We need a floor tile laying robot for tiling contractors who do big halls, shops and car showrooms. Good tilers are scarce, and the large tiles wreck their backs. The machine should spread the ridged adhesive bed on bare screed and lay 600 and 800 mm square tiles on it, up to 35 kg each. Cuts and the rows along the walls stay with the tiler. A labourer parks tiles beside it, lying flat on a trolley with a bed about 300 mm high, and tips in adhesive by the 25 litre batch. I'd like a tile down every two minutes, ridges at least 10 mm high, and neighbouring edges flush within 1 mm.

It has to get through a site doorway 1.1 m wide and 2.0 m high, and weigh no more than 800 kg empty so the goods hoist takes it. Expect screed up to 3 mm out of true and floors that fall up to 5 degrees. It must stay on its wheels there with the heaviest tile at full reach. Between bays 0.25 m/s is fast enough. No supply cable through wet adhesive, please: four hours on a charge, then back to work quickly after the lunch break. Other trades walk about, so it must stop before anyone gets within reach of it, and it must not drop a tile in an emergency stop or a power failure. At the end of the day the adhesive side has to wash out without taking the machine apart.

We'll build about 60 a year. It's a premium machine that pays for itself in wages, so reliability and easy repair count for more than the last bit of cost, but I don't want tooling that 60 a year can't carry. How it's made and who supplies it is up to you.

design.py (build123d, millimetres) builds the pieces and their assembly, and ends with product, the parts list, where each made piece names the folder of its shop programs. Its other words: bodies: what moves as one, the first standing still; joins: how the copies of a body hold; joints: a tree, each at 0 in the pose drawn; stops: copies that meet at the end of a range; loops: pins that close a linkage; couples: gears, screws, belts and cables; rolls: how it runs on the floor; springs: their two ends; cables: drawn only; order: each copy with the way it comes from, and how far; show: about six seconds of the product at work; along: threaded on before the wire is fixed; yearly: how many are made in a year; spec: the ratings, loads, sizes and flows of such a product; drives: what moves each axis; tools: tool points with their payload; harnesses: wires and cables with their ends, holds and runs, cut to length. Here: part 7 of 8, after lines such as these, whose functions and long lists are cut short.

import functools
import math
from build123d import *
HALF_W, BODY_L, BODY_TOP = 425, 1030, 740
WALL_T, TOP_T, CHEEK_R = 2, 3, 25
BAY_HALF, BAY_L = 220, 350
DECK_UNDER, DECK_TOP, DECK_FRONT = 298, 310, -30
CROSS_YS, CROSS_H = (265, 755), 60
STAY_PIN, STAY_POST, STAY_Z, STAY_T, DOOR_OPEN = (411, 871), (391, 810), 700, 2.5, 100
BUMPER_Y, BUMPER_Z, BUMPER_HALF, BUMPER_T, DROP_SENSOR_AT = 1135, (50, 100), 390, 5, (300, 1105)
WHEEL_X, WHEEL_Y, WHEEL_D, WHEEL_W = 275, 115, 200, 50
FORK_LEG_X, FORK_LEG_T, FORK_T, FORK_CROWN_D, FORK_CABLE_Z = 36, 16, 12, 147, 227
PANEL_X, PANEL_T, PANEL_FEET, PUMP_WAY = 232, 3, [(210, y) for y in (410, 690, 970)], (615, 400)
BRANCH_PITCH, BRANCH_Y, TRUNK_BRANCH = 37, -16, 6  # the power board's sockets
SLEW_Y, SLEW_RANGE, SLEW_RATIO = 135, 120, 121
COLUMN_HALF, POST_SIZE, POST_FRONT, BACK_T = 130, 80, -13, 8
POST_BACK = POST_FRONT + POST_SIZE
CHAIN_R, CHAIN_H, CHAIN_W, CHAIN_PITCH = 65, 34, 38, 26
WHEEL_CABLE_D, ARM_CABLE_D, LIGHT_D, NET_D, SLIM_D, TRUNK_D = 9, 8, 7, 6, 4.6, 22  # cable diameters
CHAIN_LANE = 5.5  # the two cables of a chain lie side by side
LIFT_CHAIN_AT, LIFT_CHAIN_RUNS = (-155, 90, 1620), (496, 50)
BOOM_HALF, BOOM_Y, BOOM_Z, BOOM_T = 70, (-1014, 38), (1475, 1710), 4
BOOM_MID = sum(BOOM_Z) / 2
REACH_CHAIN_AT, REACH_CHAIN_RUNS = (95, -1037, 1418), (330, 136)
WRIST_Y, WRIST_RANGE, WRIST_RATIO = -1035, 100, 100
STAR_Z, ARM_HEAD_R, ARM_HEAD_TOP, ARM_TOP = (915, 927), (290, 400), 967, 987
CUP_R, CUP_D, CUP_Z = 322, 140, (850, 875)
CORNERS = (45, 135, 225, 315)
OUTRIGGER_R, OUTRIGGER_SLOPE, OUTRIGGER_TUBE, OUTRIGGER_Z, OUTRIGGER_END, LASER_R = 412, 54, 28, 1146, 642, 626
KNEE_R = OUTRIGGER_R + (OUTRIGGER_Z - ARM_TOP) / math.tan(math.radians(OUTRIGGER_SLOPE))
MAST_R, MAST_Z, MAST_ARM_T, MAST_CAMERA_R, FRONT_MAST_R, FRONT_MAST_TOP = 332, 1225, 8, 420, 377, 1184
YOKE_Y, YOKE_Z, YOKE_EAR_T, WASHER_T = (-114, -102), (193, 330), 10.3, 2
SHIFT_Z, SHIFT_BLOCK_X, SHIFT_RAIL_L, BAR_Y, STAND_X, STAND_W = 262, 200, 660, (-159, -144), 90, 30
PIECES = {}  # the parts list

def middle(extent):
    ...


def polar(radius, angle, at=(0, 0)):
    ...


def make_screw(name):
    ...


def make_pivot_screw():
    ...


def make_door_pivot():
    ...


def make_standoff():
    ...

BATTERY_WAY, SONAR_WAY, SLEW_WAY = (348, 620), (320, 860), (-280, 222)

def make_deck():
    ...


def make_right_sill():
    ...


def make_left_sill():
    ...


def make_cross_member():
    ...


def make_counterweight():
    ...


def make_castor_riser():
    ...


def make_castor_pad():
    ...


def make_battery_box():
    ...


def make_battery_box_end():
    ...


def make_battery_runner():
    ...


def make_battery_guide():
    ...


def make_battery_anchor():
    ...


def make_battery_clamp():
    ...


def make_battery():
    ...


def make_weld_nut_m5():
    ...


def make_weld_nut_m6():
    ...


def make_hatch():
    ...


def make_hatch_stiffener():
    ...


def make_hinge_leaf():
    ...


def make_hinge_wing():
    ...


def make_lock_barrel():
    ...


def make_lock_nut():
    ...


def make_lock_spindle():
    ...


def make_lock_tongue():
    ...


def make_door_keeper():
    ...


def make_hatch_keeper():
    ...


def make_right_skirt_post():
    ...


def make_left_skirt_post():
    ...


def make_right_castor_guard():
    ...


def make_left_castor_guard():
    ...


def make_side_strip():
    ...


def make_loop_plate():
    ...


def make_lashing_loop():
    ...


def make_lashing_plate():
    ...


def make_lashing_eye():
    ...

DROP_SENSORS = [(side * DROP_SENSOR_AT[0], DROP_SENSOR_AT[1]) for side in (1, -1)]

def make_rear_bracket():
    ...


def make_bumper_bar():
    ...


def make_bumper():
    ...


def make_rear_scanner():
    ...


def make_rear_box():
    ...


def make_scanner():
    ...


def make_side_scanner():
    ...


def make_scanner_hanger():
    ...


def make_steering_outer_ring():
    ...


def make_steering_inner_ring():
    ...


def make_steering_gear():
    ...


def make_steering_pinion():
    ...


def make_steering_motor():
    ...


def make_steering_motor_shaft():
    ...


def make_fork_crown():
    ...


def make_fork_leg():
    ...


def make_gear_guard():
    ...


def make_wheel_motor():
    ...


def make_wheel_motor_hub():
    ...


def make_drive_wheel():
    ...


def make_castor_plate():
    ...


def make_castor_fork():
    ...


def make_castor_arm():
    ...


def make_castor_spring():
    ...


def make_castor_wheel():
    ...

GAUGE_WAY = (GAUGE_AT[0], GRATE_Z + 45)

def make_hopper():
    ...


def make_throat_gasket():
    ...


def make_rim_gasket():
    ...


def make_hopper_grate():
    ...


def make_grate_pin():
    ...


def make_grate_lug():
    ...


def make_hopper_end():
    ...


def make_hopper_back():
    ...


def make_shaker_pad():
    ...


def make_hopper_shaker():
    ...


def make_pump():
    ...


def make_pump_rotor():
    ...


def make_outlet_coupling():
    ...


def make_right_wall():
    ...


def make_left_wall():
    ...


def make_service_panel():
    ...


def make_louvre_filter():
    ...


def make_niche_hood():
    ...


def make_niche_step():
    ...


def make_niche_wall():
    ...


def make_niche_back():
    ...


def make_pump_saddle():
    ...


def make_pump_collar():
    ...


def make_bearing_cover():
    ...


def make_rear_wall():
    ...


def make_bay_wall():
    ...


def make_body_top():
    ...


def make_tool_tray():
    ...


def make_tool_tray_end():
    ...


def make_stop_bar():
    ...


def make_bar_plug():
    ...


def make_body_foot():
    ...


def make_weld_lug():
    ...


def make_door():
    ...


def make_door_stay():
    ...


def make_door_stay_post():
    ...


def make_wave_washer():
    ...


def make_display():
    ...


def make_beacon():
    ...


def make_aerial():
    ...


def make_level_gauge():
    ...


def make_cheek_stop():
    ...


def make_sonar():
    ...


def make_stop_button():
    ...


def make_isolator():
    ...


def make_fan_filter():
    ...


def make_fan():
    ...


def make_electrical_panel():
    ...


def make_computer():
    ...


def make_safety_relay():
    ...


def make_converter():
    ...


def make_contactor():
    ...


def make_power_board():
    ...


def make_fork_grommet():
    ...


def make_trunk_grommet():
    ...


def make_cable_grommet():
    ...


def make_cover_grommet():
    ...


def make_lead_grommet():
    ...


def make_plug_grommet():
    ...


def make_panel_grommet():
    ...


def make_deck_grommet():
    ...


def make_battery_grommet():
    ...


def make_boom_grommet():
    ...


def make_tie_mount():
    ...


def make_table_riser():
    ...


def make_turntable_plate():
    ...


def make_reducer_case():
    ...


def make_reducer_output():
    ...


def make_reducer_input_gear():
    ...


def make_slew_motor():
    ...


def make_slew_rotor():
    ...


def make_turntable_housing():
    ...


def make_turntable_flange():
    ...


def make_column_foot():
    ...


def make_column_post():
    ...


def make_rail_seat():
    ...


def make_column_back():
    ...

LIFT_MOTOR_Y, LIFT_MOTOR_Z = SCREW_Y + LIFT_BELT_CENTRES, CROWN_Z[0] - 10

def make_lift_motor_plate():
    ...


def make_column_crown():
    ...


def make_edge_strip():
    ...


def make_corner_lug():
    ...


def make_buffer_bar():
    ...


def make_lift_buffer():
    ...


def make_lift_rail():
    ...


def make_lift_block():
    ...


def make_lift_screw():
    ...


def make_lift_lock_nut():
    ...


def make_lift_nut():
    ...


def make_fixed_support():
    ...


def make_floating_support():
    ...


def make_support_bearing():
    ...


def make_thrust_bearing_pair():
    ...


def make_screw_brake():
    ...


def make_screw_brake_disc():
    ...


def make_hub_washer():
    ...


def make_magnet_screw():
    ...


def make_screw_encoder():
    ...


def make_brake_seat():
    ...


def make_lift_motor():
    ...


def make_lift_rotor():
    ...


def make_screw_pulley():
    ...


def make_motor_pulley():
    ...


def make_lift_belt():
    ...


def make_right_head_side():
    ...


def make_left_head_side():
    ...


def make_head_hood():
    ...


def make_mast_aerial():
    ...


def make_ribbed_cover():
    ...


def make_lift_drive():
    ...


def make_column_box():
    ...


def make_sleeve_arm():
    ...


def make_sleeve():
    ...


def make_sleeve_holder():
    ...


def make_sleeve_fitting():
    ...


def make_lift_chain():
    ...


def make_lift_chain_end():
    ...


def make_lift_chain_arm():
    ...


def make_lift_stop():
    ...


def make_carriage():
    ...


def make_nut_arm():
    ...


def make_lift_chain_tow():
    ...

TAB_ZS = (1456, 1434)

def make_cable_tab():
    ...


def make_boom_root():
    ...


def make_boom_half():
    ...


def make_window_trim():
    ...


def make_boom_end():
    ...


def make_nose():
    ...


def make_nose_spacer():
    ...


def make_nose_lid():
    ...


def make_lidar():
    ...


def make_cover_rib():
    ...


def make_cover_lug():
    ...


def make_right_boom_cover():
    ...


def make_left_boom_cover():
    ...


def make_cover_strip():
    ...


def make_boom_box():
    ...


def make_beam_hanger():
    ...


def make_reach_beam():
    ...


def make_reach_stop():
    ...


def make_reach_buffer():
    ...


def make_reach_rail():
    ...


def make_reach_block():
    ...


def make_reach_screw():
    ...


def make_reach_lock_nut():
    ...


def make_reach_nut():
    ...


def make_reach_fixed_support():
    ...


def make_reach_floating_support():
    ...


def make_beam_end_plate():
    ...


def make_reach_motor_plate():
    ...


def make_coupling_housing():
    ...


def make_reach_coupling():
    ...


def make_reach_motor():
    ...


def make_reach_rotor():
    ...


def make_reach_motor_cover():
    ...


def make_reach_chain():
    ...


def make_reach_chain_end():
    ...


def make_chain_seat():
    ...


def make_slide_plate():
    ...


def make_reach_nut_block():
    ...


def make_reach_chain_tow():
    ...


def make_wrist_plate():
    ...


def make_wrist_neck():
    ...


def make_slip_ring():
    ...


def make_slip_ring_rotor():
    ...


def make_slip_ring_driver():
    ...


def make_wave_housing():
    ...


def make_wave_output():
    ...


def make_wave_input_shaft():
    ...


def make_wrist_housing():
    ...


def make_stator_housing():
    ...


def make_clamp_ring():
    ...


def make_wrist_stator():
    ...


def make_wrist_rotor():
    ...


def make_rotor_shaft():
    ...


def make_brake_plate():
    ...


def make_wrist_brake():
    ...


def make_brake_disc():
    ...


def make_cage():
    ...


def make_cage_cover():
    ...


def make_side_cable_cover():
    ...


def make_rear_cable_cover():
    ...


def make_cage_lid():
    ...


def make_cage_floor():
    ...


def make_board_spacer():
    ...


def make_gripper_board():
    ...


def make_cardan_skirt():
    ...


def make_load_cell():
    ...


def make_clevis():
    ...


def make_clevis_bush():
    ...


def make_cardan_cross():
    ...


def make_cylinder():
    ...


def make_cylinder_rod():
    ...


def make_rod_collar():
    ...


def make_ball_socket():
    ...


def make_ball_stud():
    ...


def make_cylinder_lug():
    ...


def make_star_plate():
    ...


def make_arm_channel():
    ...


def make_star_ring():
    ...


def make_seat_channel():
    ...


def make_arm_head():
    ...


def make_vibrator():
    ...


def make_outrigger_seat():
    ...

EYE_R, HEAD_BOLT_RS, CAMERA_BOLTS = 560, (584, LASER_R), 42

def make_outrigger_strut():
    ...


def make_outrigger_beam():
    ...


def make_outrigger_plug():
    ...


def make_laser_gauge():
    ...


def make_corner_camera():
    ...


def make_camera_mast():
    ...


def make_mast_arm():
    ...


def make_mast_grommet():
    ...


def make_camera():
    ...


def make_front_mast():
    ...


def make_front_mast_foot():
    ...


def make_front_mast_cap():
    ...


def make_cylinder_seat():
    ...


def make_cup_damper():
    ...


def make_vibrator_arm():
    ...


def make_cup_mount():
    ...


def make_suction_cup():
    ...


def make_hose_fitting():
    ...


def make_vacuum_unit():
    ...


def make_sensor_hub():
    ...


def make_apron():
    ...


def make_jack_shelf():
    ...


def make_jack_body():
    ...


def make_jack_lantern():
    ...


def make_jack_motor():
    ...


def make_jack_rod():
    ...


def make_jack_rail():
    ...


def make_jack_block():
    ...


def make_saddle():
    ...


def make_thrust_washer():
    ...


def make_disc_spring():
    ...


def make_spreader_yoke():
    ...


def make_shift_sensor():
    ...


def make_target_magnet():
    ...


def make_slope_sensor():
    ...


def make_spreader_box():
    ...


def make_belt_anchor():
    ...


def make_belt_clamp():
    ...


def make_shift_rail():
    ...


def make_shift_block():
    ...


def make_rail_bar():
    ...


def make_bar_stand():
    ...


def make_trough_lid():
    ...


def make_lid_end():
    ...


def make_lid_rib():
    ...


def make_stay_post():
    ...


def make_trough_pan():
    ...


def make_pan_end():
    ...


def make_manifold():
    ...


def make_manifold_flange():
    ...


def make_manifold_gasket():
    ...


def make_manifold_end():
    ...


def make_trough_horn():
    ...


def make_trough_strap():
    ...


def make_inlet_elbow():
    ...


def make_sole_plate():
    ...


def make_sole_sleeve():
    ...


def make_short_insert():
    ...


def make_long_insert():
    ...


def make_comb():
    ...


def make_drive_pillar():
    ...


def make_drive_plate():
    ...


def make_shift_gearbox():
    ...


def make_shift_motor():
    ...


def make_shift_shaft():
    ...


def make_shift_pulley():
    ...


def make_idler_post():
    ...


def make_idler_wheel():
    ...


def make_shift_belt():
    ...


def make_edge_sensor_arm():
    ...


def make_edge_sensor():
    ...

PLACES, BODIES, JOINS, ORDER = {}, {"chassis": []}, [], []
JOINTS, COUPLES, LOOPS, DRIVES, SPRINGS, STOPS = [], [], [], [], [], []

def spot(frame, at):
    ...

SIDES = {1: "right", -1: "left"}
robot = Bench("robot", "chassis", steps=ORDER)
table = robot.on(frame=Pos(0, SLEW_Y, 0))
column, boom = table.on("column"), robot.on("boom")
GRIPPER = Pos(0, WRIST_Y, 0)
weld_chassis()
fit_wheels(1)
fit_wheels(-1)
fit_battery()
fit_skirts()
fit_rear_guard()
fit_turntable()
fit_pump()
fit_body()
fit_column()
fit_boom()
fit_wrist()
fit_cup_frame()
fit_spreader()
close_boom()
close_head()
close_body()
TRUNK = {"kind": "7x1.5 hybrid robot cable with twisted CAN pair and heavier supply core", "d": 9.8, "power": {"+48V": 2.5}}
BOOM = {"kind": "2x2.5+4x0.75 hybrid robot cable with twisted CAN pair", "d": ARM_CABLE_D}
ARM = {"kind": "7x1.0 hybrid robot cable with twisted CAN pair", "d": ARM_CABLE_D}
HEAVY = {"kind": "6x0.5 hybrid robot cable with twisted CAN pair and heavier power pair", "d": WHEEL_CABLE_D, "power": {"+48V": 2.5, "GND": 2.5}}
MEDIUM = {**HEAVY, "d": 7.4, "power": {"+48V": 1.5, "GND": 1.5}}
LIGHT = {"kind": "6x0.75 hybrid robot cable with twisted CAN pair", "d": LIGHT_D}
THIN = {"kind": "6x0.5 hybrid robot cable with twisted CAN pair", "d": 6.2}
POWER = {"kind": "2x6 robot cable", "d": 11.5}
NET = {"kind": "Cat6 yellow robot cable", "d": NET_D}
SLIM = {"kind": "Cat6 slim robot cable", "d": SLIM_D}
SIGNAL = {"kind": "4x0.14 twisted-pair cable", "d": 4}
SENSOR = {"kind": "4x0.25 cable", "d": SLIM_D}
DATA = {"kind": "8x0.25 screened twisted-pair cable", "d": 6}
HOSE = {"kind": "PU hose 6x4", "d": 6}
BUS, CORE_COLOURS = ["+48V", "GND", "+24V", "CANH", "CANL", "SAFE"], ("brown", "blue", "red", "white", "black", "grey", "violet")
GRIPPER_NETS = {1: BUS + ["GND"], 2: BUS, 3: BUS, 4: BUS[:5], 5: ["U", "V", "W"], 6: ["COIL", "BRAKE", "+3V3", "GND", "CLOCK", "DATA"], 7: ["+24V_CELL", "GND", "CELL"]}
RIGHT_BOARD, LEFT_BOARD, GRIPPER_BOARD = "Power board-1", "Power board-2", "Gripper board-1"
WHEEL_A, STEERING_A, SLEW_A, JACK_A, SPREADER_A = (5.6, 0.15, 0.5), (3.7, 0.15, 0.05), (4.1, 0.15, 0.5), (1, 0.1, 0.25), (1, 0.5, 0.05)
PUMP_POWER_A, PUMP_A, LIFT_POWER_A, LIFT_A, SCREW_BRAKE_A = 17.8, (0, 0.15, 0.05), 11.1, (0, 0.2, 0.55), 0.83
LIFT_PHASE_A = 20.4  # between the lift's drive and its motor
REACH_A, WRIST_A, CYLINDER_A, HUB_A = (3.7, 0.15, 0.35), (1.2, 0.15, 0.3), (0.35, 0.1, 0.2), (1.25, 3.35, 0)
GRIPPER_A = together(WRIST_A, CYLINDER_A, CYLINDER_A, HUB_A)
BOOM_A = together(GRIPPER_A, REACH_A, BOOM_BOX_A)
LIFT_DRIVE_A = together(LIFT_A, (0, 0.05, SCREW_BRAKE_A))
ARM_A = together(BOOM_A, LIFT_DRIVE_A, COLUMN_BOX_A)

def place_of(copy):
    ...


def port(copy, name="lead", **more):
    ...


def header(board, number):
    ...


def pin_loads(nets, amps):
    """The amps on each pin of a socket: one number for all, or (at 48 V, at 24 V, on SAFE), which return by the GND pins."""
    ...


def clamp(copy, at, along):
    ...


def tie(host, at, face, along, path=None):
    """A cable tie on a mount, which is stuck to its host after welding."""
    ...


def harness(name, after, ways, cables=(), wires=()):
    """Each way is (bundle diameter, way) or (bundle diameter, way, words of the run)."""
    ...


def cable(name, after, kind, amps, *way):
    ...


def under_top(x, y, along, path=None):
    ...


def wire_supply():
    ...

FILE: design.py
def wire_sensors():
    under_deck = lambda x, y, along: tie("Deck-1", (x, y, DECK_UNDER), "-Z", along)
    cable("Scanner", "@body", DATA, 0.2, port("Scanner-1", "link"), 145, (-255, 230, 700), under_top(-240, 300, "+Y", [(0, 0, -60), (-250, 0, 0)]), 180, (-235, 375, 728), under_top(-150, 405, "+X"), 352, under_top(200, 405, "+X"), 245,
          (320, 430, 715), under_top(338, 530, "+Y"), 262, under_top(338, 790, "+Y"), 175, (360, 880, 690), port("Safety relay-1", "front"))
    cable("Side scanner", "@body", {**DATA, "kind": "8x0.25 yellow screened twisted-pair cable"}, 0.2, port("Side scanner-1", "link"), 580, (365, 795, 228), (335, 845, 245),
          (326, 858, 305), (372, 900, 560), port("Safety relay-1", "side"))
    on_rear = lambda x: tie("Rear wall-1", (x, BODY_L - WALL_T, GAUGE_WAY[1] - 10), "-Y", "+X")
    cable("Level gauge", "@body", SENSOR, 0.1, port("Level gauge-1", "link", after="@grate", fitted_in_place=True), 75, clamp("Lead grommet-1", (0, 0, 1), "+Z"), 110, on_rear(0), 202, on_rear(200), 160, (235, 1000, 722), under_top(238, 900, "-Y"), 302,
          under_top(238, 600, "-Y"), 200, (290, 560, 715), (345, 510, 690), port("Computer-1", "gauge"))
    cable("Right cheek stop", "@body", SIGNAL, 0.1, port("Cheek stop-1"), 225, (278, 305, 712), under_top(290, 480, "+Y"), 262, under_top(290, 740, "+Y"), 155, (335, 810, 680), port("Safety relay-1", "cheek 1"))
    cable("Left cheek stop", "@body", SIGNAL, 0.1, port("Cheek stop-2"), 205, (-268, 310, 712), (-235, 368, 715), under_top(-150, 378, "+X"), 352, under_top(200, 378, "+X"), 190, (300, 410, 728), under_top(315, 480, "+Y"), 262,
          under_top(315, 740, "+Y"), 165, (338, 835, 680), port("Safety relay-1", "cheek 2"))
    rear = lambda name: port("Rear box-1", name)
    cable("Rear link", "@body", {**DATA, "d": LIGHT_D}, 0.4, rear("link"), 215, (205, 1075, 285), (250, 1080, 335), clamp("Cable grommet-2", (0, 0, 1), "+Z"), 445, (290, 945, 420), (385, 925, 580), port("Safety relay-1", "rear"))
    cable("Rear scanner", "@rear guard", DATA, 0.2, rear("scanner"), 210, (-35, 1140, 290), (15, 1090, 290), port("Rear scanner-1", "link"))
    cable("Bumper", "@rear guard", SIGNAL, 0.1, port("Bumper-1"), 245, (-170, 1070, 90), (-120, 1055, 125), rear("bumper"))
    for count, (x, y) in enumerate(DROP_SENSORS, 1):
        on_bar = tie("Bumper bar-1", (0.7 * x, y, BUMPER_Z[1]), "+Z", "-X" if x > 0 else "+X")
        cable(f"Drop sensor {count}", "@rear guard", SIGNAL, 0.1, port(f"Sonar-{count + 2}"), 115, (0.92 * x, y, 125), on_bar, 195, rear(f"drop {count}"))
    cable("Aerial", "@body", SIGNAL, 0.1, port("Aerial-1"), 175, (262, 65, 708), under_top(290, 180, "+Y"), 290, under_top(360, 450, "+Y"), 140, (355, 525, 690), port("Computer-1", "aerial"))
    cable("Beacon", "@body", SIGNAL, 0.2, port("Beacon-1"), 160, (325, 120, 708), under_top(360, 220, "+Y"), 263, under_top(385, 480, "+Y"), 160, (365, 565, 690), port("Computer-1", "beacon"))
    cable("Right sonar", "@body", SIGNAL, 0.1, port("Sonar-1"), 135, (375, 990, 250), under_deck(355, 935, "-Y"), 430, (335, 885, 275), (323, 866, 305), (345, 873, 560), port("Safety relay-1", "sonar 2"))
    cable("Left sonar", "@body", SIGNAL, 0.1, port("Sonar-2"), 135, (-375, 990, 250), under_deck(-355, 935, "-Y"), 165, (-330, 870, 290), under_deck(-250, 855, "+X"), 252, under_deck(0, 855, "+X"), 242,
          under_deck(240, 855, "+X"), 435, (298, 855, 275), (317, 854, 305), (345, 847, 560), port("Safety relay-1", "sonar 1"))


def wire_chassis():
    for count, (side, board, (jack, wheel, steering)) in enumerate(((1, RIGHT_BOARD, (2, 3, 5)), (-1, LEFT_BOARD, (9, 8, 5))), 1):
        hand = SIDES[side].capitalize()
        cable(f"{hand} wheel", "@body", HEAVY, WHEEL_A, port(f"Wheel motor-{count}", "bus"), 112, clamp(f"Fork grommet-{count}", (0, 0, FORK_LEG_T / 2), "-Z"), 505, (side * (WHEEL_X + 5), WHEEL_Y, 280),
              (side * 330, 95, 480), tie(f"{hand} wall-1", (side * 378, WALL_T, 660), "+Y", "+Z"), 280, (side * 372, 50, 705), (side * 345, 95, 630), header(board, wheel))  # the steering twists the long upright stretch
        cable(f"{hand} steering", "@body", MEDIUM, STEERING_A, port(f"Steering motor-{count}", "bus"), 110, header(board, steering))
        cable(f"{hand} jack", "@spreader", LIGHT, JACK_A, port(f"Jack motor-{count}", SIDES[side]), 265, (side * 365, 45, 450), (side * 315, 55, 555), header(board, jack))
    cable("Slew", "@body", HEAVY, SLEW_A, port("Slew motor-1", "bus"), 170, (-140, 190, 225), tie("Cross member-1", (-195, CROSS_YS[0] - 20, 252), "-Y", "-X"), 440, (*SLEW_WAY, 305), (-305, 260, 520), header(LEFT_BOARD, 3))
    on_deck = lambda x, y, along="-Y": tie("Deck-1", (x, y, DECK_TOP), "+Z", along)
    outlet, pump = port("Contactor-1", "pump", row=[0, 0, 1], pitch=10), port("Pump-1", "power")
    harness("Pump power", "Contactor-1", [(14.6, [outlet, 390, (330, 650, 408), (PANEL_X, *PUMP_WAY), on_deck(60, 640, "-X"), 305, (-50, 730, 370), pump])],
            wires=[("+48V", outlet, 1, pump, 1, "16 mm2 red", PUMP_POWER_A), ("GND", outlet, 2, pump, 2, "16 mm2 black", PUMP_POWER_A)])
    cable("Pump", "@body", LIGHT, PUMP_A, port("Pump-1", "bus"), 240, on_deck(-325, 600), 202, on_deck(-325, 400), 385, (-325, 290, 420), (-315, 250, 550), header(LEFT_BOARD, 4))
    cable("Hopper shaker", "@hopper", SENSOR, 0.3, port("Pump-1", "shaker"), 200, port("Hopper shaker-1", "power"))


def wire_spreader():
    on_yoke = lambda x, z: tie("Spreader yoke-1", (x, YOKE_Y[1], z), "+Y", "+X")
    cable("Spreader feed", "@spreader", LIGHT, SPREADER_A, port("Spreader box-1", "in", exit=[0, 1, 0]), 385, (200, 40, 410), (160, 185, 405), clamp("Cable grommet-1", (0, 0, 1), "+Z"), 245, (285, 228, 490), header(RIGHT_BOARD, 6))
    cable("Shift motor", "@spreader", THIN, SPREADER_A, port("Spreader box-1", "shift"), 260, (60, -140, 350), port("Shift motor-1", "bus"))
    on_bar = lambda x: tie("Rail bar-1", (x, middle(BAR_Y) - 2, SHIFT_Z + 15), "+Z", "+X")
    cable("Edge sensor", "Spreader box-1", SIGNAL, 0.2, port("Edge sensor-1"), 115, *[item for x in range(-320, 130, 90) for item in (on_bar(x), 90.3)], on_bar(130), 85, port("Shift motor-1", "sensor"))
    cable("Slope sensor", "Spreader box-1", SIGNAL, 0.1, port("Slope sensor-1", "bus"), 170, (-245, -92, 235), on_yoke(-150, 222), 302, on_yoke(150, 222), 210, (290, -92, 240), port("Spreader box-1", "slope"))
    cable("Left limit", "Spreader box-1", SIGNAL, 0.1, port("Shift sensor-1"), 120, (-150, -88, 295), on_yoke(-80, 262), 232, on_yoke(150, 262), 155, (260, -92, 265), port("Spreader box-1", "limit 1"))
    cable("Right limit", "Spreader box-1", SIGNAL, 0.1, port("Shift sensor-2"), 105, (85, -88, 298), on_yoke(145, 290), 130, (228, -86, 270), port("Spreader box-1", "limit 2"))


def chained(name, after, kind, amps, chain, runs, lane, lead_in, lead_out):
    """A cable that is clamped in both end brackets of an energy chain."""
    fixed, moving = (clamp(chain[k], (runs[k] - 15, side * CHAIN_R, lane), "-X") for k, side in enumerate((1, -1)))
    bend = [spot(place_of(chain[0]), (*polar(CHAIN_R, angle), lane)) for angle in (90, 180, 270)]
    length = round(sum(runs) - 30 + math.pi * CHAIN_R)
    harness(name, after, [(kind["d"], [*lead_in, fixed]), (kind["d"], [fixed, length, *bend, moving], {"chain": True}), (kind["d"], [moving, *lead_out])], [(kind, lead_in[0], lead_out[-1], amps)])


def wire_arm():
    box = lambda name: port("Column box-1", name)
    on_back = lambda x, z, along: tie("Column back-1", (x, SLEW_Y + POST_BACK + BACK_T, z), "+Y", along)
    wall, foot, top = clamp("Trunk grommet-1", (0, 0, 1), "-Z"), clamp("Sleeve fitting-1", (0, 0, 6), "+Z"), clamp("Sleeve holder-1", (0, 0, 22), "+Z")
    bus, power, net, lift = header(RIGHT_BOARD, TRUNK_BRANCH + 1), port("Contactor-1", "lift", row=[0, 0, 1], pitch=10), port("Computer-1", "net"), port("Lift drive-1", "power", exit=[0, 0, -1], fitted_in_place=True)
    harness("Trunk", "@dress pack", [(TRUNK["d"], [bus, 355, (335, 270, 500), (300, 305, 385), wall]), (POWER["d"], [power, 370, (360, 640, 470), tie("Deck-1", (340, 440, DECK_TOP), "+Z", "-Y"), 215, (305, 330, 340), wall]), (NET_D, [net, 450, (385, 470, 570), (320, 345, 380), wall]),
                                     (TRUNK_D, [wall, 127, tie("Bay wall-1", (145, BAY_L, 425), "-Y", "+Z"), 720, (10, 320, 530), (10, 310, 710), foot], {"cover": "spiral"}),
                                     (TRUNK_D, [foot, 481, top]), (TRUNK["d"], [top, 335, (70, 255, 1420), on_back(5, 1240, "-Z"), 150, box("trunk")]),
                                     (POWER["d"], [top, 295, (90, 270, 1415), (0, 280, 1400), lift]), (NET_D, [top, 305, (85, 255, 1400), on_back(35, 1220, "-Z"), 150, box("net in")])],
            [(TRUNK, bus, box("trunk"), ARM_A), (POWER, power, lift, LIFT_POWER_A), (NET, net, box("net in"), 0.1)])
    cable("Lift drive", "@dress pack", LIGHT, LIFT_DRIVE_A, box("lift"), 230, on_back(-80, 1300, "+Z"), 210, (-92, 240, 1430), port("Lift drive-1", "in"))
    brake, encoder, brake_output, encoder_input = port("Screw brake-1"), port("Screw encoder-1"), port("Lift drive-1", "brake"), port("Lift drive-1", "encoder", keyed="B-coded")
    first, second, last = (on_back(100, z, "+Z") for z in (660, 960, 1260))
    pair = SENSOR["d"] + SIGNAL["d"]
    harness("Screw brake", "@dress pack", [(pair, [brake, 195, (25, 235, 550), first]), (pair, [encoder, 215, (35, 235, 530), first]), (pair, [first, 302, second, 302, last]),
                                           (pair, [last, 160, (100, 226, 1330), brake_output]), (pair, [last, 165, (85, 230, 1330), encoder_input])],
            [(SENSOR, brake, brake_output, SCREW_BRAKE_A), (SIGNAL, encoder, encoder_input, 0.05)])
    cable("Lift motor", "@dress pack", {"kind": "4x4 servo cable with brake and encoder pairs", "d": 12.8}, LIFT_PHASE_A, port("Lift drive-1", "motor"), 360, (22, 325, 1285), port("Lift motor-1", "power"))
    on_motor = tie("Lift motor-1", (40, SLEW_Y + LIFT_MOTOR_Y, 1600), "+X", "-Z")
    cable("Mast aerial", "@head cover", SLIM, 0.1, port("Mast aerial-1"), 210, (70, 310, 1730), on_motor, 465, (45, 335, 1500), (0, 300, 1300), on_back(-22, 1200, "-Z"), 140, port("Column box-1", "aerial", fitted_in_place=True))
    lift_chain, reach_chain = ("Lift chain-1", "Lift chain end-1"), ("Reach chain-1", "Reach chain end-1")
    on_tab = [tie("Cable tab-1", (LIFT_CHAIN_AT[0] + 2, 58, z), "-X", "-Y") for z in TAB_ZS]
    chained("Boom feed", "Boom box-1", BOOM, BOOM_A, lift_chain, LIFT_CHAIN_RUNS, CHAIN_LANE, [box("boom"), 220, (-172, 270, 1010)], [195, (-152, 130, 1485), on_tab[0], 275, (-110, -30, 1456), (-88, -90, 1490), port("Boom box-1", "in")])
    chained("Boom net", "Boom box-1", NET, 0.1, lift_chain, LIFT_CHAIN_RUNS, -CHAIN_LANE, [box("net out"), 190, (-155, 260, 1030)], [215, (-161, 130, 1465), on_tab[1], 325, (-110, -25, 1440), (-98, -75, 1500), port("Boom box-1", "net in")])
    cable("Reach motor", "Reach chain-1", {"kind": "2x1.5+4x0.75 hybrid robot cable with twisted CAN pair", "d": 7.6}, REACH_A, port("Boom box-1", "reach"), 155, (-70, -215, 1420), port("Reach motor-1", "bus"))
    cable("Lidar", "Reach chain-1", SLIM, 0.2, port("Lidar-1"), 785, (0, BOOM_Y[0], BOOM_MID), (-50, -600, 1600), (-85, -470, 1605), port("Boom box-1", "lidar", fitted_in_place=True))
    across = lambda z: [(-80, -440, z), (0, -500, z), (85, -560, z - 5)]
    down = lambda x: [(48, -852 - 1.5 * x, 1340), (1.5 * x, -915, 1336), (1.1 * x, -945, 1334), (x, WRIST_Y + 41, 1335), (x, WRIST_Y + 9, 1322), (x, WRIST_Y - 4, 1292)]
    chained("Gripper feed", "@cup frame", ARM, GRIPPER_A, reach_chain, REACH_CHAIN_RUNS, CHAIN_LANE, [port("Boom box-1", "wrist", fitted_in_place=True), 470, *across(1588)], [356, *down(-4), port("Slip ring-1", "bus")])
    chained("Gripper net", "@cup frame", NET, 0.1, reach_chain, REACH_CHAIN_RUNS, -CHAIN_LANE, [port("Boom box-1", "net out", fitted_in_place=True), 470, *across(1574)], [326, *down(4), port("Slip ring-1", "net")])


def wire_gripper():
    at = lambda *xyz: spot(GRIPPER, xyz)
    hub = lambda name, **more: port("Sensor hub-1", name, **more)
    under_star = lambda x, y, along: tie("Star plate-1", at(x, y, STAR_Z[0]), "-Z", along)
    through = lambda grommet_: clamp(grommet_, (0, 0, 1), "+Z")
    rings, board, nets = port("Slip ring rotor-1", "bus"), header(GRIPPER_BOARD, 1), GRIPPER_NETS[1]
    harness("Slip ring leads", "@wrist", [(5.5, [rings, 80, board])],
            wires=[(net, rings, pin, board, pin, f"AWG18 {colour} PTFE", amps) for pin, (net, amps, colour) in enumerate(zip(nets, pin_loads(nets, GRIPPER_A), CORE_COLOURS), 1)])
    cable("Hub net", "@cup frame", SLIM, 0.1, port("Slip ring rotor-1", "net"), 85, through("Lead grommet-2"), 330, at(-25, 140, 1080), at(-20, 160, 970), hub("net", fitted_in_place=True))
    cable("Wrist motor", "@wrist", {"kind": "3x0.5 cable", "d": 5}, 4, port("Wrist stator-1"), 120, at(-47.5, 0, 1180), header(GRIPPER_BOARD, 5))
    cable("Wrist brake", "@wrist", {"kind": "6x0.14 cable", "d": 4.5}, 0.3, port("Wrist brake-1"), 90, header(GRIPPER_BOARD, 6))
    cable("Load cell", "@wrist", {"kind": "3x0.14 cable", "d": 3.5}, 0.1, port("Load cell-1"), 105, at(47, -15, 1082), at(44, 0, 1115), header(GRIPPER_BOARD, 7))
    cable("Roll cylinder", "@cup frame", LIGHT, CYLINDER_A, header(GRIPPER_BOARD, 2), 83, through("Cover grommet-2"), 270, at(100, 155, 1115), port("Cylinder-1", "bus"))
    cable("Pitch cylinder", "@cup frame", LIGHT, CYLINDER_A, header(GRIPPER_BOARD, 3), 78, through("Cover grommet-3"), 245, at(140, -110, 1115), port("Cylinder-2", "bus"))
    cable("Hub feed", "@cup frame", LIGHT, HUB_A, header(GRIPPER_BOARD, 4), 83, through("Cover grommet-1"), 335, at(3, 145, 1080), at(8, 170, 970), hub("feed"))
    cable("Vacuum pump", "Sensor hub-1", SENSOR, 1.3, port("Vacuum unit-1", "power"), 150, at(-342, 18, 930), under_star(-250, 16, "+X"), 156, hub("pump"))
    cable("Vacuum line", "Sensor hub-1", HOSE, 0, port("Vacuum unit-1", "hose"), 190, at(-335, -18, 930), under_star(-230, -16, "+X"), 172, hub("vacuum"))
    cable("Front camera", "@front mast", SLIM, 0.1, port("Camera-3"), 315, at(0, -FRONT_MAST_R - 4, 930), under_star(0, -335, "+Y"), 115.5, under_star(0, -220, "+Y"), 116, hub("front", fitted_in_place=True))
    for count, angle in enumerate(CORNERS, 1):
        arm = lambda *xyz: spot(GRIPPER * Rot(0, 0, angle), xyz)
        cable(f"Cup hose {count}", "Sensor hub-1", HOSE, 0, hub(f"cup {angle}"), 210, port(f"Hose fitting-{count}", "hose"))
        cable(f"Vibrator {count}", "Sensor hub-1", SIGNAL, 0.3, hub(f"vibrator {angle}"), 330, arm(165, 0, 921), arm(230, 0, 940), port(f"Vibrator-{count}"))
        cable(f"Corner head {count}", "Sensor hub-1", SLIM, 0.1, hub(f"head {angle}", fitted_in_place=True), 590, arm(165, -5, 921), arm(230, -7, 945), arm(370, -5, 957), arm(OUTRIGGER_R - 3, 0, ARM_TOP),
              arm(KNEE_R, 0, OUTRIGGER_Z), arm(EYE_R - 12, 0, OUTRIGGER_Z + 6), port(f"Corner camera-{count}"))
        if angle in CORNERS[::2]:
            cable(f"Mast camera {count // 2 + 1}", "Sensor hub-1", SLIM, 0.1, hub(f"camera {angle}", fitted_in_place=True), 587, arm(165, 5, 921), arm(230, 7, 945), arm(305, 7, 948), arm(MAST_R, 3, 980), arm(MAST_R - 4, 0, MAST_Z - 55),
                  arm(MAST_R + 19, 0, MAST_Z - 22), arm(MAST_CAMERA_R - 20, 0, MAST_Z - 17), port(f"Camera-{count // 2 + 1}"))  # the cameras' field-wired plugs go on after threading


wire_supply()
wire_sensors()
wire_chassis()
wire_spreader()
wire_arm()
wire_gripper()


def placed(name, shape):
    return [place * shape for place in PLACES[name]]


if __name__ == "__main__":
    assembly = Compound(children=[
        *placed("Deck", make_deck()),  # Deck
        *placed("Right sill", make_right_sill()),  # Right sill
        *placed("Lashing eye", make_lashing_eye()),  # Lashing eye
        *placed("Left sill", make_left_sill()),  # Left sill
        *placed("Cross member", make_cross_member()),  # Cross member
        *placed("Scanner hanger", make_scanner_hanger()),  # Scanner hanger
        *placed("Bearing cover", make_bearing_cover()),  # Bearing cover
        *placed("Pump saddle", make_pump_saddle()),  # Pump saddle
        *placed("Castor riser", make_castor_riser()),  # Castor riser
        *placed("Castor pad", make_castor_pad()),  # Castor pad
        *placed("Battery box", make_battery_box()),  # Battery box
        *placed("Battery box end", make_battery_box_end()),  # Battery box end
        *placed("Battery anchor", make_battery_anchor()),  # Battery anchor
        *placed("Battery guide", make_battery_guide()),  # Battery guide
        *placed("Weld nut M5", make_weld_nut_m5()),  # Weld nut M5
        *placed("Hatch keeper", make_hatch_keeper()),  # Hatch keeper
        *placed("Apron", make_apron()),  # Apron
        *placed("Jack shelf", make_jack_shelf()),  # Jack shelf
        *placed("Counterweight", make_counterweight()),  # Counterweight
        *placed("Deck grommet", make_deck_grommet()),  # Deck grommet
        *placed("Battery grommet", make_battery_grommet()),  # Battery grommet
        *placed("Steering outer ring", make_steering_outer_ring()),  # Steering outer ring
        *placed("Steering inner ring", make_steering_inner_ring()),  # Steering inner ring
        *placed("Steering gear", make_steering_gear()),  # Steering gear
        *placed("Steering motor", make_steering_motor()),  # Steering motor
        *placed("Steering motor shaft", make_steering_motor_shaft()),  # Steering motor shaft
        *placed("Steering pinion", make_steering_pinion()),  # Steering pinion
        *placed("Gear guard", make_gear_guard()),  # Gear guard
        *placed("Fork crown", make_fork_crown()),  # Fork crown
        *placed("Fork leg", make_fork_leg()),  # Fork leg
        *placed("Fork grommet", make_fork_grommet()),  # Fork grommet
        *placed("Wheel motor", make_wheel_motor()),  # Wheel motor
        *placed("Wheel motor hub", make_wheel_motor_hub()),  # Wheel motor hub
        *placed("Drive wheel", make_drive_wheel()),  # Drive wheel
        *placed("Castor plate", make_castor_plate()),  # Castor plate
        *placed("Castor fork", make_castor_fork()),  # Castor fork
        *placed("Castor spring", make_castor_spring()),  # Castor spring
        *placed("Castor arm", make_castor_arm()),  # Castor arm
        *placed("Castor wheel", make_castor_wheel()),  # Castor wheel
        *placed("Battery runner", make_battery_runner()),  # Battery runner
        *placed("Battery", make_battery()),  # Battery
        *placed("Battery clamp", make_battery_clamp()),  # Battery clamp
        *placed("Hatch", make_hatch()),  # Hatch
        *placed("Hatch stiffener", make_hatch_stiffener()),  # Hatch stiffener
        *placed("Lock barrel", make_lock_barrel()),  # Lock barrel
        *placed("Lock spindle", make_lock_spindle()),  # Lock spindle
        *placed("Lock nut", make_lock_nut()),  # Lock nut
        *placed("Lock tongue", make_lock_tongue()),  # Lock tongue
        *placed("Hinge leaf", make_hinge_leaf()),  # Hinge leaf
        *placed("Hinge wing", make_hinge_wing()),  # Hinge wing
        *placed("Right skirt post", make_right_skirt_post()),  # Right skirt post
        *placed("Right castor guard", make_right_castor_guard()),  # Right castor guard
        *placed("Sonar", make_sonar()),  # Sonar
        *placed("Loop plate", make_loop_plate()),  # Loop plate
        *placed("Lashing loop", make_lashing_loop()),  # Lashing loop
        *placed("Lashing plate", make_lashing_plate()),  # Lashing plate
        *placed("Side strip", make_side_strip()),  # Side strip
        *placed("Left skirt post", make_left_skirt_post()),  # Left skirt post
        *placed("Left castor guard", make_left_castor_guard()),  # Left castor guard
        *placed("Rear bracket", make_rear_bracket()),  # Rear bracket
        *placed("Bumper bar", make_bumper_bar()),  # Bumper bar
        *placed("Bumper", make_bumper()),  # Bumper
        *placed("Rear scanner", make_rear_scanner()),  # Rear scanner
        *placed("Rear box", make_rear_box()),  # Rear box
        *placed("Table riser", make_table_riser()),  # Table riser
        *placed("Turntable plate", make_turntable_plate()),  # Turntable plate
        *placed("Reducer case", make_reducer_case()),  # Reducer case
        *placed("Reducer output", make_reducer_output()),  # Reducer output
        *placed("Reducer input gear", make_reducer_input_gear()),  # Reducer input gear
        *placed("Slew motor", make_slew_motor()),  # Slew motor
        *placed("Slew rotor", make_slew_rotor()),  # Slew rotor
        *placed("Turntable housing", make_turntable_housing()),  # Turntable housing
        *placed("Turntable flange", make_turntable_flange()),  # Turntable flange
        *placed("Pump", make_pump()),  # Pump
        *placed("Pump rotor", make_pump_rotor()),  # Pump rotor
        *placed("Pump collar", make_pump_collar()),  # Pump collar
        *placed("Outlet coupling", make_outlet_coupling()),  # Outlet coupling
        *placed("Throat gasket", make_throat_gasket()),  # Throat gasket
        *placed("Hopper", make_hopper()),  # Hopper
        *placed("Hopper end", make_hopper_end()),  # Hopper end
        *placed("Grate lug", make_grate_lug()),  # Grate lug
        *placed("Hopper back", make_hopper_back()),  # Hopper back
        *placed("Shaker pad", make_shaker_pad()),  # Shaker pad
        *placed("Hopper shaker", make_hopper_shaker()),  # Hopper shaker
        *placed("Lead grommet", make_lead_grommet()),  # Lead grommet
        *placed("Rim gasket", make_rim_gasket()),  # Rim gasket
        *placed("Electrical panel", make_electrical_panel()),  # Electrical panel
        *placed("Panel grommet", make_panel_grommet()),  # Panel grommet
        *placed("Computer", make_computer()),  # Computer
        *placed("Safety relay", make_safety_relay()),  # Safety relay
        *placed("Converter", make_converter()),  # Converter
        *placed("Contactor", make_contactor()),  # Contactor
        *placed("Body top", make_body_top()),  # Body top
        *placed("Bay wall", make_bay_wall()),  # Bay wall
        *placed("Right wall", make_right_wall()),  # Right wall
        *placed("Left wall", make_left_wall()),  # Left wall
        *placed("Rear wall", make_rear_wall()),  # Rear wall
        *placed("Niche hood", make_niche_hood()),  # Niche hood
        *placed("Niche wall", make_niche_wall()),  # Niche wall
        *placed("Niche step", make_niche_step()),  # Niche step
        *placed("Niche back", make_niche_back()),  # Niche back
        *placed("Tool tray", make_tool_tray()),  # Tool tray
        *placed("Tool tray end", make_tool_tray_end()),  # Tool tray end
        *placed("Stop bar", make_stop_bar()),  # Stop bar
        *placed("Weld lug", make_weld_lug()),  # Weld lug
        *placed("Door keeper", make_door_keeper()),  # Door keeper
        *placed("Door stay post", make_door_stay_post()),  # Door stay post
        *placed("Body foot", make_body_foot()),  # Body foot
        *placed("Bar plug", make_bar_plug()),  # Bar plug
        *placed("Standoff", make_standoff()),  # Standoff
        *placed("Plug grommet", make_plug_grommet()),  # Plug grommet
        *placed("Power board", make_power_board()),  # Power board
        *placed("Louvre filter", make_louvre_filter()),  # Louvre filter
        *placed("Trunk grommet", make_trunk_grommet()),  # Trunk grommet
        *placed("Cable grommet", make_cable_grommet()),  # Cable grommet
        *placed("Beacon", make_beacon()),  # Beacon
        *placed("Scanner", make_scanner()),  # Scanner
        *placed("Aerial", make_aerial()),  # Aerial
        *placed("Cheek stop", make_cheek_stop()),  # Cheek stop
        *placed("Stop button", make_stop_button()),  # Stop button
        *placed("Isolator", make_isolator()),  # Isolator
        *placed("Fan", make_fan()),  # Fan
        *placed("Fan filter", make_fan_filter()),  # Fan filter
        *placed("Door", make_door()),  # Door
        *placed("Weld nut M6", make_weld_nut_m6()),  # Weld nut M6
        *placed("Door pivot", make_door_pivot()),  # Door pivot
        *placed("Wave washer", make_wave_washer()),  # Wave washer
        *placed("Door stay", make_door_stay()),  # Door stay
        *placed("Display", make_display()),  # Display
        *placed("Side scanner", make_side_scanner()),  # Side scanner
        *placed("Column foot", make_column_foot()),  # Column foot
        *placed("Column post", make_column_post()),  # Column post
        *placed("Rail seat", make_rail_seat()),  # Rail seat
        *placed("Column back", make_column_back()),  # Column back
        *placed("Column crown", make_column_crown()),  # Column crown
        *placed("Edge strip", make_edge_strip()),  # Edge strip
        *placed("Corner lug", make_corner_lug()),  # Corner lug
        *placed("Lift rail", make_lift_rail()),  # Lift rail
        *placed("Lift block", make_lift_block()),  # Lift block
        *placed("Lift screw", make_lift_screw()),  # Lift screw
        *placed("Lift nut", make_lift_nut()),  # Lift nut
        *placed("Nut arm", make_nut_arm()),  # Nut arm
        *placed("Fixed support", make_fixed_support()),  # Fixed support
        *placed("Thrust bearing pair", make_thrust_bearing_pair()),  # Thrust bearing pair
        *placed("Lift lock nut", make_lift_lock_nut()),  # Lift lock nut
        *placed("Floating support", make_floating_support()),  # Floating support
        *placed("Support bearing", make_support_bearing()),  # Support bearing
        *placed("Brake seat", make_brake_seat()),  # Brake seat
        *placed("Screw brake", make_screw_brake()),  # Screw brake
        *placed("Screw brake disc", make_screw_brake_disc()),  # Screw brake disc
        *placed("Hub washer", make_hub_washer()),  # Hub washer
        *placed("Magnet screw", make_magnet_screw()),  # Magnet screw
        *placed("Screw encoder", make_screw_encoder()),  # Screw encoder
        *placed("Buffer bar", make_buffer_bar()),  # Buffer bar
        *placed("Lift buffer", make_lift_buffer()),  # Lift buffer
        *placed("Carriage", make_carriage()),  # Carriage
        *placed("Lift stop", make_lift_stop()),  # Lift stop
        *placed("Lift motor plate", make_lift_motor_plate()),  # Lift motor plate
        *placed("Lift motor", make_lift_motor()),  # Lift motor
        *placed("Lift rotor", make_lift_rotor()),  # Lift rotor
        *placed("Screw pulley", make_screw_pulley()),  # Screw pulley
        *placed("Motor pulley", make_motor_pulley()),  # Motor pulley
        *placed("Lift belt", make_lift_belt()),  # Lift belt
        *placed("Lift drive", make_lift_drive()),  # Lift drive
        *placed("Column box", make_column_box()),  # Column box
        *placed("Sleeve", make_sleeve()),  # Sleeve
        *placed("Sleeve holder", make_sleeve_holder()),  # Sleeve holder
        *placed("Sleeve fitting", make_sleeve_fitting()),  # Sleeve fitting
        *placed("Sleeve arm", make_sleeve_arm()),  # Sleeve arm
        *placed("Lift chain arm", make_lift_chain_arm()),  # Lift chain arm
        *placed("Lift chain", make_lift_chain()),  # Lift chain
        *placed("Lift chain end", make_lift_chain_end()),  # Lift chain end
        *placed("Lift chain tow", make_lift_chain_tow()),  # Lift chain tow
        *placed("Cable tab", make_cable_tab()),  # Cable tab
        *placed("Ribbed cover", make_ribbed_cover()),  # Ribbed cover
        *placed("Boom root", make_boom_root()),  # Boom root
        *placed("Boom half", make_boom_half()),  # Boom half
        *placed("Boom end", make_boom_end()),  # Boom end
        *placed("Beam hanger", make_beam_hanger()),  # Beam hanger
        *placed("Chain seat", make_chain_seat()),  # Chain seat
        *placed("Cover rib", make_cover_rib()),  # Cover rib
        *placed("Cover lug", make_cover_lug()),  # Cover lug
        *placed("Nose", make_nose()),  # Nose
        *placed("Nose lid", make_nose_lid()),  # Nose lid
        *placed("Window trim", make_window_trim()),  # Window trim
        *placed("Boom grommet", make_boom_grommet()),  # Boom grommet
        *placed("Lidar", make_lidar()),  # Lidar
        *placed("Boom box", make_boom_box()),  # Boom box
        *placed("Reach beam", make_reach_beam()),  # Reach beam
        *placed("Reach screw", make_reach_screw()),  # Reach screw
        *placed("Reach nut", make_reach_nut()),  # Reach nut
        *placed("Reach nut block", make_reach_nut_block()),  # Reach nut block
        *placed("Reach buffer", make_reach_buffer()),  # Reach buffer
        *placed("Reach stop", make_reach_stop()),  # Reach stop
        *placed("Reach rail", make_reach_rail()),  # Reach rail
        *placed("Reach block", make_reach_block()),  # Reach block
        *placed("Beam end plate", make_beam_end_plate()),  # Beam end plate
        *placed("Reach floating support", make_reach_floating_support()),  # Reach floating support
        *placed("Reach motor plate", make_reach_motor_plate()),  # Reach motor plate
        *placed("Reach fixed support", make_reach_fixed_support()),  # Reach fixed support
        *placed("Reach lock nut", make_reach_lock_nut()),  # Reach lock nut
        *placed("Reach coupling", make_reach_coupling()),  # Reach coupling

        *placed("Coupling housing", make_coupling_housing()),  # Coupling housing
        *placed("Reach motor", make_reach_motor()),  # Reach motor
        *placed("Reach rotor", make_reach_rotor()),  # Reach rotor
        *placed("Nose spacer", make_nose_spacer()),  # Nose spacer
        *placed("Slide plate", make_slide_plate()),  # Slide plate
        *placed("Reach chain tow", make_reach_chain_tow()),  # Reach chain tow
        *placed("Reach chain", make_reach_chain()),  # Reach chain
        *placed("Reach chain end", make_reach_chain_end()),  # Reach chain end
        *placed("Wrist housing", make_wrist_housing()),  # Wrist housing
        *placed("Wave housing", make_wave_housing()),  # Wave housing
        *placed("Wave output", make_wave_output()),  # Wave output
        *placed("Wave generator", make_wave_input_shaft()),  # Wave generator
        *placed("Cylinder lug", make_cylinder_lug()),  # Cylinder lug
        *placed("Wrist neck", make_wrist_neck()),  # Wrist neck
        *placed("Slip ring", make_slip_ring()),  # Slip ring
        *placed("Slip ring rotor", make_slip_ring_rotor()),  # Slip ring rotor
        *placed("Wrist plate", make_wrist_plate()),  # Wrist plate
        *placed("Rotor shaft", make_rotor_shaft()),  # Rotor shaft
        *placed("Wrist rotor", make_wrist_rotor()),  # Wrist rotor
        *placed("Stator housing", make_stator_housing()),  # Stator housing
        *placed("Wrist stator", make_wrist_stator()),  # Wrist stator
        *placed("Clamp ring", make_clamp_ring()),  # Clamp ring
        *placed("Brake plate", make_brake_plate()),  # Brake plate
        *placed("Cage lid", make_cage_lid()),  # Cage lid
        *placed("Wrist brake", make_wrist_brake()),  # Wrist brake
        *placed("Brake disc", make_brake_disc()),  # Brake disc
        *placed("Slip ring driver", make_slip_ring_driver()),  # Slip ring driver
        *placed("Cage floor", make_cage_floor()),  # Cage floor
        *placed("Load cell", make_load_cell()),  # Load cell
        *placed("Cardan skirt", make_cardan_skirt()),  # Cardan skirt
        *placed("Clevis", make_clevis()),  # Clevis
        *placed("Clevis bush", make_clevis_bush()),  # Clevis bush
        *placed("Cardan cross", make_cardan_cross()),  # Cardan cross
        *placed("Pivot screw", make_pivot_screw()),  # Pivot screw
        *placed("Board spacer", make_board_spacer()),  # Board spacer
        *placed("Gripper board", make_gripper_board()),  # Gripper board
        *placed("Cage", make_cage()),  # Cage
        *placed("Rear cable cover", make_rear_cable_cover()),  # Rear cable cover
        *placed("Cover grommet", make_cover_grommet()),  # Cover grommet
        *placed("Side cable cover", make_side_cable_cover()),  # Side cable cover
        *placed("Cylinder", make_cylinder()),  # Cylinder
        *placed("Cylinder rod", make_cylinder_rod()),  # Cylinder rod
        *placed("Rod collar", make_rod_collar()),  # Rod collar
        *placed("Ball socket", make_ball_socket()),  # Ball socket
        *placed("Ball stud", make_ball_stud()),  # Ball stud
        *placed("Star plate", make_star_plate()),  # Star plate
        *placed("Star ring", make_star_ring()),  # Star ring
        *placed("Seat channel", make_seat_channel()),  # Seat channel
        *placed("Arm channel", make_arm_channel()),  # Arm channel
        *placed("Cylinder seat", make_cylinder_seat()),  # Cylinder seat
        *placed("Arm head", make_arm_head()),  # Arm head
        *placed("Outrigger seat", make_outrigger_seat()),  # Outrigger seat
        *placed("Outrigger strut", make_outrigger_strut()),  # Outrigger strut
        *placed("Outrigger beam", make_outrigger_beam()),  # Outrigger beam
        *placed("Camera mast", make_camera_mast()),  # Camera mast
        *placed("Mast arm", make_mast_arm()),  # Mast arm
        *placed("Mast grommet", make_mast_grommet()),  # Mast grommet
        *placed("Camera", make_camera()),  # Camera
        *placed("Outrigger plug", make_outrigger_plug()),  # Outrigger plug
        *placed("Laser gauge", make_laser_gauge()),  # Laser gauge
        *placed("Corner camera", make_corner_camera()),  # Corner camera
        *placed("Vibrator", make_vibrator()),  # Vibrator
        *placed("Cup damper", make_cup_damper()),  # Cup damper
        *placed("Cup mount", make_cup_mount()),  # Cup mount
        *placed("Vibrator arm", make_vibrator_arm()),  # Vibrator arm
        *placed("Hose fitting", make_hose_fitting()),  # Hose fitting
        *placed("Suction cup", make_suction_cup()),  # Suction cup
        *placed("Vacuum unit", make_vacuum_unit()),  # Vacuum unit
        *placed("Sensor hub", make_sensor_hub()),  # Sensor hub
        *placed("Front mast", make_front_mast()),  # Front mast
        *placed("Front mast foot", make_front_mast_foot()),  # Front mast foot
        *placed("Front mast cap", make_front_mast_cap()),  # Front mast cap
        *placed("Jack rail", make_jack_rail()),  # Jack rail
        *placed("Jack block", make_jack_block()),  # Jack block
        *placed("Jack body", make_jack_body()),  # Jack body
        *placed("Jack lantern", make_jack_lantern()),  # Jack lantern
        *placed("Jack motor", make_jack_motor()),  # Jack motor
        *placed("Jack rod", make_jack_rod()),  # Jack rod
        *placed("Saddle", make_saddle()),  # Saddle
        *placed("Thrust washer", make_thrust_washer()),  # Thrust washer
        *placed("Trough pan", make_trough_pan()),  # Trough pan
        *placed("Trough lid", make_trough_lid()),  # Trough lid
        *placed("Pan end", make_pan_end()),  # Pan end
        *placed("Lid end", make_lid_end()),  # Lid end
        *placed("Trough horn", make_trough_horn()),  # Trough horn
        *placed("Manifold", make_manifold()),  # Manifold
        *placed("Manifold flange", make_manifold_flange()),  # Manifold flange
        *placed("Manifold gasket", make_manifold_gasket()),  # Manifold gasket
        *placed("Manifold end", make_manifold_end()),  # Manifold end
        *placed("Inlet elbow", make_inlet_elbow()),  # Inlet elbow
        *placed("Lid rib", make_lid_rib()),  # Lid rib
        *placed("Stay post", make_stay_post()),  # Stay post
        *placed("Sole plate", make_sole_plate()),  # Sole plate
        *placed("Comb", make_comb()),  # Comb
        *placed("Short insert", make_short_insert()),  # Short insert
        *placed("Long insert", make_long_insert()),  # Long insert
        *placed("Sole sleeve", make_sole_sleeve()),  # Sole sleeve
        *placed("Trough strap", make_trough_strap()),  # Trough strap
        *placed("Edge sensor arm", make_edge_sensor_arm()),  # Edge sensor arm
        *placed("Edge sensor", make_edge_sensor()),  # Edge sensor
        *placed("Idler post", make_idler_post()),  # Idler post
        *placed("Idler wheel", make_idler_wheel()),  # Idler wheel
        *placed("Shift gearbox", make_shift_gearbox()),  # Shift gearbox
        *placed("Shift motor", make_shift_motor()),  # Shift motor
        *placed("Shift shaft", make_shift_shaft()),  # Shift shaft
        *placed("Shift pulley", make_shift_pulley()),  # Shift pulley
        *placed("Drive pillar", make_drive_pillar()),  # Drive pillar
        *placed("Drive plate", make_drive_plate()),  # Drive plate
        *placed("Bar stand", make_bar_stand()),  # Bar stand
        *placed("Rail bar", make_rail_bar()),  # Rail bar
        *placed("Target magnet", make_target_magnet()),  # Target magnet
        *placed("Shift rail", make_shift_rail()),  # Shift rail
        *placed("Shift block", make_shift_block()),  # Shift block
        *placed("Spreader yoke", make_spreader_yoke()),  # Spreader yoke
        *placed("Belt anchor", make_belt_anchor()),  # Belt anchor
        *placed("Shift belt", make_shift_belt()),  # Shift belt
        *placed("Belt clamp", make_belt_clamp()),  # Belt clamp
        *placed("Shift sensor", make_shift_sensor()),  # Shift sensor
        *placed("Slope sensor", make_slope_sensor()),  # Slope sensor
        *placed("Spreader box", make_spreader_box()),  # Spreader box
        *placed("Disc spring", make_disc_spring()),  # Disc spring
        *placed("Cage cover", make_cage_cover()),  # Cage cover
        *placed("Reach motor cover", make_reach_motor_cover()),  # Reach motor cover
        *placed("Right boom cover", make_right_boom_cover()),  # Right boom cover
        *placed("Cover strip", make_cover_strip()),  # Cover strip
        *placed("Left boom cover", make_left_boom_cover()),  # Left boom cover
        *placed("Head hood", make_head_hood()),  # Head hood
        *placed("Right head side", make_right_head_side()),  # Right head side
        *placed("Left head side", make_left_head_side()),  # Left head side
        *placed("Mast aerial", make_mast_aerial()),  # Mast aerial
        *placed("Hopper grate", make_hopper_grate()),  # Hopper grate
        *placed("Grate pin", make_grate_pin()),  # Grate pin
        *placed("Level gauge", make_level_gauge()),  # Level gauge
        *placed("Service panel", make_service_panel()),  # Service panel
        *placed("Tie mount", make_tie_mount()),  # Tie mount
        *placed("Button screw M4x6", make_screw("Button screw M4x6")),  # Button screw M4x6
        *placed("Button screw M4x8", make_screw("Button screw M4x8")),  # Button screw M4x8
        *placed("Button screw M4x12", make_screw("Button screw M4x12")),  # Button screw M4x12
        *placed("Button screw M5x10", make_screw("Button screw M5x10")),  # Button screw M5x10
        *placed("Button screw M5x12", make_screw("Button screw M5x12")),  # Button screw M5x12
        *placed("Button screw M5x20", make_screw("Button screw M5x20")),  # Button screw M5x20
        *placed("Button screw M6x10", make_screw("Button screw M6x10")),  # Button screw M6x10
        *placed("Button screw M6x12", make_screw("Button screw M6x12")),  # Button screw M6x12
        *placed("Button screw M6x16", make_screw("Button screw M6x16")),  # Button screw M6x16
        *placed("Button screw M6x25", make_screw("Button screw M6x25")),  # Button screw M6x25
        *placed("Countersunk screw M4x25", make_screw("Countersunk screw M4x25")),  # Countersunk screw M4x25
        *placed("Screw M3x6", make_screw("Screw M3x6")),  # Screw M3x6
        *placed("Screw M3x8", make_screw("Screw M3x8")),  # Screw M3x8
        *placed("Screw M3x10", make_screw("Screw M3x10")),  # Screw M3x10
        *placed("Screw M3x50", make_screw("Screw M3x50")),  # Screw M3x50
        *placed("Screw M4x6", make_screw("Screw M4x6")),  # Screw M4x6
        *placed("Screw M4x8", make_screw("Screw M4x8")),  # Screw M4x8
        *placed("Screw M4x10", make_screw("Screw M4x10")),  # Screw M4x10
        *placed("Screw M4x12", make_screw("Screw M4x12")),  # Screw M4x12
        *placed("Screw M4x16", make_screw("Screw M4x16")),  # Screw M4x16
        *placed("Screw M4x20", make_screw("Screw M4x20")),  # Screw M4x20
        *placed("Screw M4x30", make_screw("Screw M4x30")),  # Screw M4x30
        *placed("Screw M4x35", make_screw("Screw M4x35")),  # Screw M4x35
        *placed("Screw M4x45", make_screw("Screw M4x45")),  # Screw M4x45
        *placed("Screw M4x55", make_screw("Screw M4x55")),  # Screw M4x55
        *placed("Screw M5x12", make_screw("Screw M5x12")),  # Screw M5x12
        *placed("Screw M5x16", make_screw("Screw M5x16")),  # Screw M5x16
        *placed("Screw M5x20", make_screw("Screw M5x20")),  # Screw M5x20
        *placed("Screw M5x25", make_screw("Screw M5x25")),  # Screw M5x25
        *placed("Screw M5x30", make_screw("Screw M5x30")),  # Screw M5x30
        *placed("Screw M5x45", make_screw("Screw M5x45")),  # Screw M5x45
        *placed("Screw M5x60", make_screw("Screw M5x60")),  # Screw M5x60
        *placed("Screw M5x95", make_screw("Screw M5x95")),  # Screw M5x95
        *placed("Screw M6x12", make_screw("Screw M6x12")),  # Screw M6x12
        *placed("Screw M6x16", make_screw("Screw M6x16")),  # Screw M6x16
        *placed("Screw M6x20", make_screw("Screw M6x20")),  # Screw M6x20
        *placed("Screw M6x25", make_screw("Screw M6x25")),  # Screw M6x25
        *placed("Screw M6x35", make_screw("Screw M6x35")),  # Screw M6x35
        *placed("Screw M6x45", make_screw("Screw M6x45")),  # Screw M6x45
        *placed("Screw M6x50", make_screw("Screw M6x50")),  # Screw M6x50
        *placed("Screw M6x65", make_screw("Screw M6x65")),  # Screw M6x65
        *placed("Screw M6x80", make_screw("Screw M6x80")),  # Screw M6x80
        *placed("Screw M6x90", make_screw("Screw M6x90")),  # Screw M6x90
        *placed("Screw M6x100", make_screw("Screw M6x100")),  # Screw M6x100
        *placed("Screw M8x12", make_screw("Screw M8x12")),  # Screw M8x12
        *placed("Screw M8x16", make_screw("Screw M8x16")),  # Screw M8x16
        *placed("Screw M8x20", make_screw("Screw M8x20")),  # Screw M8x20
        *placed("Screw M8x25", make_screw("Screw M8x25")),  # Screw M8x25
        *placed("Screw M8x30", make_screw("Screw M8x30")),  # Screw M8x30
        *placed("Screw M8x35", make_screw("Screw M8x35")),  # Screw M8x35
        *placed("Screw M8x40", make_screw("Screw M8x40")),  # Screw M8x40
        *placed("Screw M8x55", make_screw("Screw M8x55")),  # Screw M8x55
        *placed("Screw M10x16", make_screw("Screw M10x16")),  # Screw M10x16
        *placed("Screw M10x30", make_screw("Screw M10x30")),  # Screw M10x30
        *placed("Screw M10x40", make_screw("Screw M10x40")),  # Screw M10x40
        *placed("Screw M10x50", make_screw("Screw M10x50")),  # Screw M10x50
        *placed("Screw M10x55", make_screw("Screw M10x55")),  # Screw M10x55
        *placed("Set screw M5x8", make_screw("Set screw M5x8")),  # Set screw M5x8
    ])

product = {
    "name": "Floor tile laying robot",
    "yearly": 60,

    "pieces": PIECES,
    "bodies": BODIES,
    "joins": JOINS,
    "joints": JOINTS,
    "loops": LOOPS,
    "couples": COUPLES,
    "drives": DRIVES,
    "springs": SPRINGS,
    "stops": [*STOPS, {"joint": "door", "at": 0, "between": ["Door-1", "Door keeper-3"]}, {"joint": "door", "at": DOOR_OPEN, "between": ["Door stay-1", "Door pivot-4"]}, {"joint": "hatch", "at": 93, "between": ["Hatch-1", "Cross member-1"]}],
    "rolls": {"along": [0, -1, 0], "wheels": [["right wheel", "Drive wheel-1"], ["left wheel", "Drive wheel-2"], ["right castor wheel", "Castor wheel-1"], ["left castor wheel", "Castor wheel-2"]]},
    "tools": [{"on": "Star plate-1", "at": [0, WRIST_Y, CUP_Z[0]], "payload_kg": 35}],
    "order": ORDER,
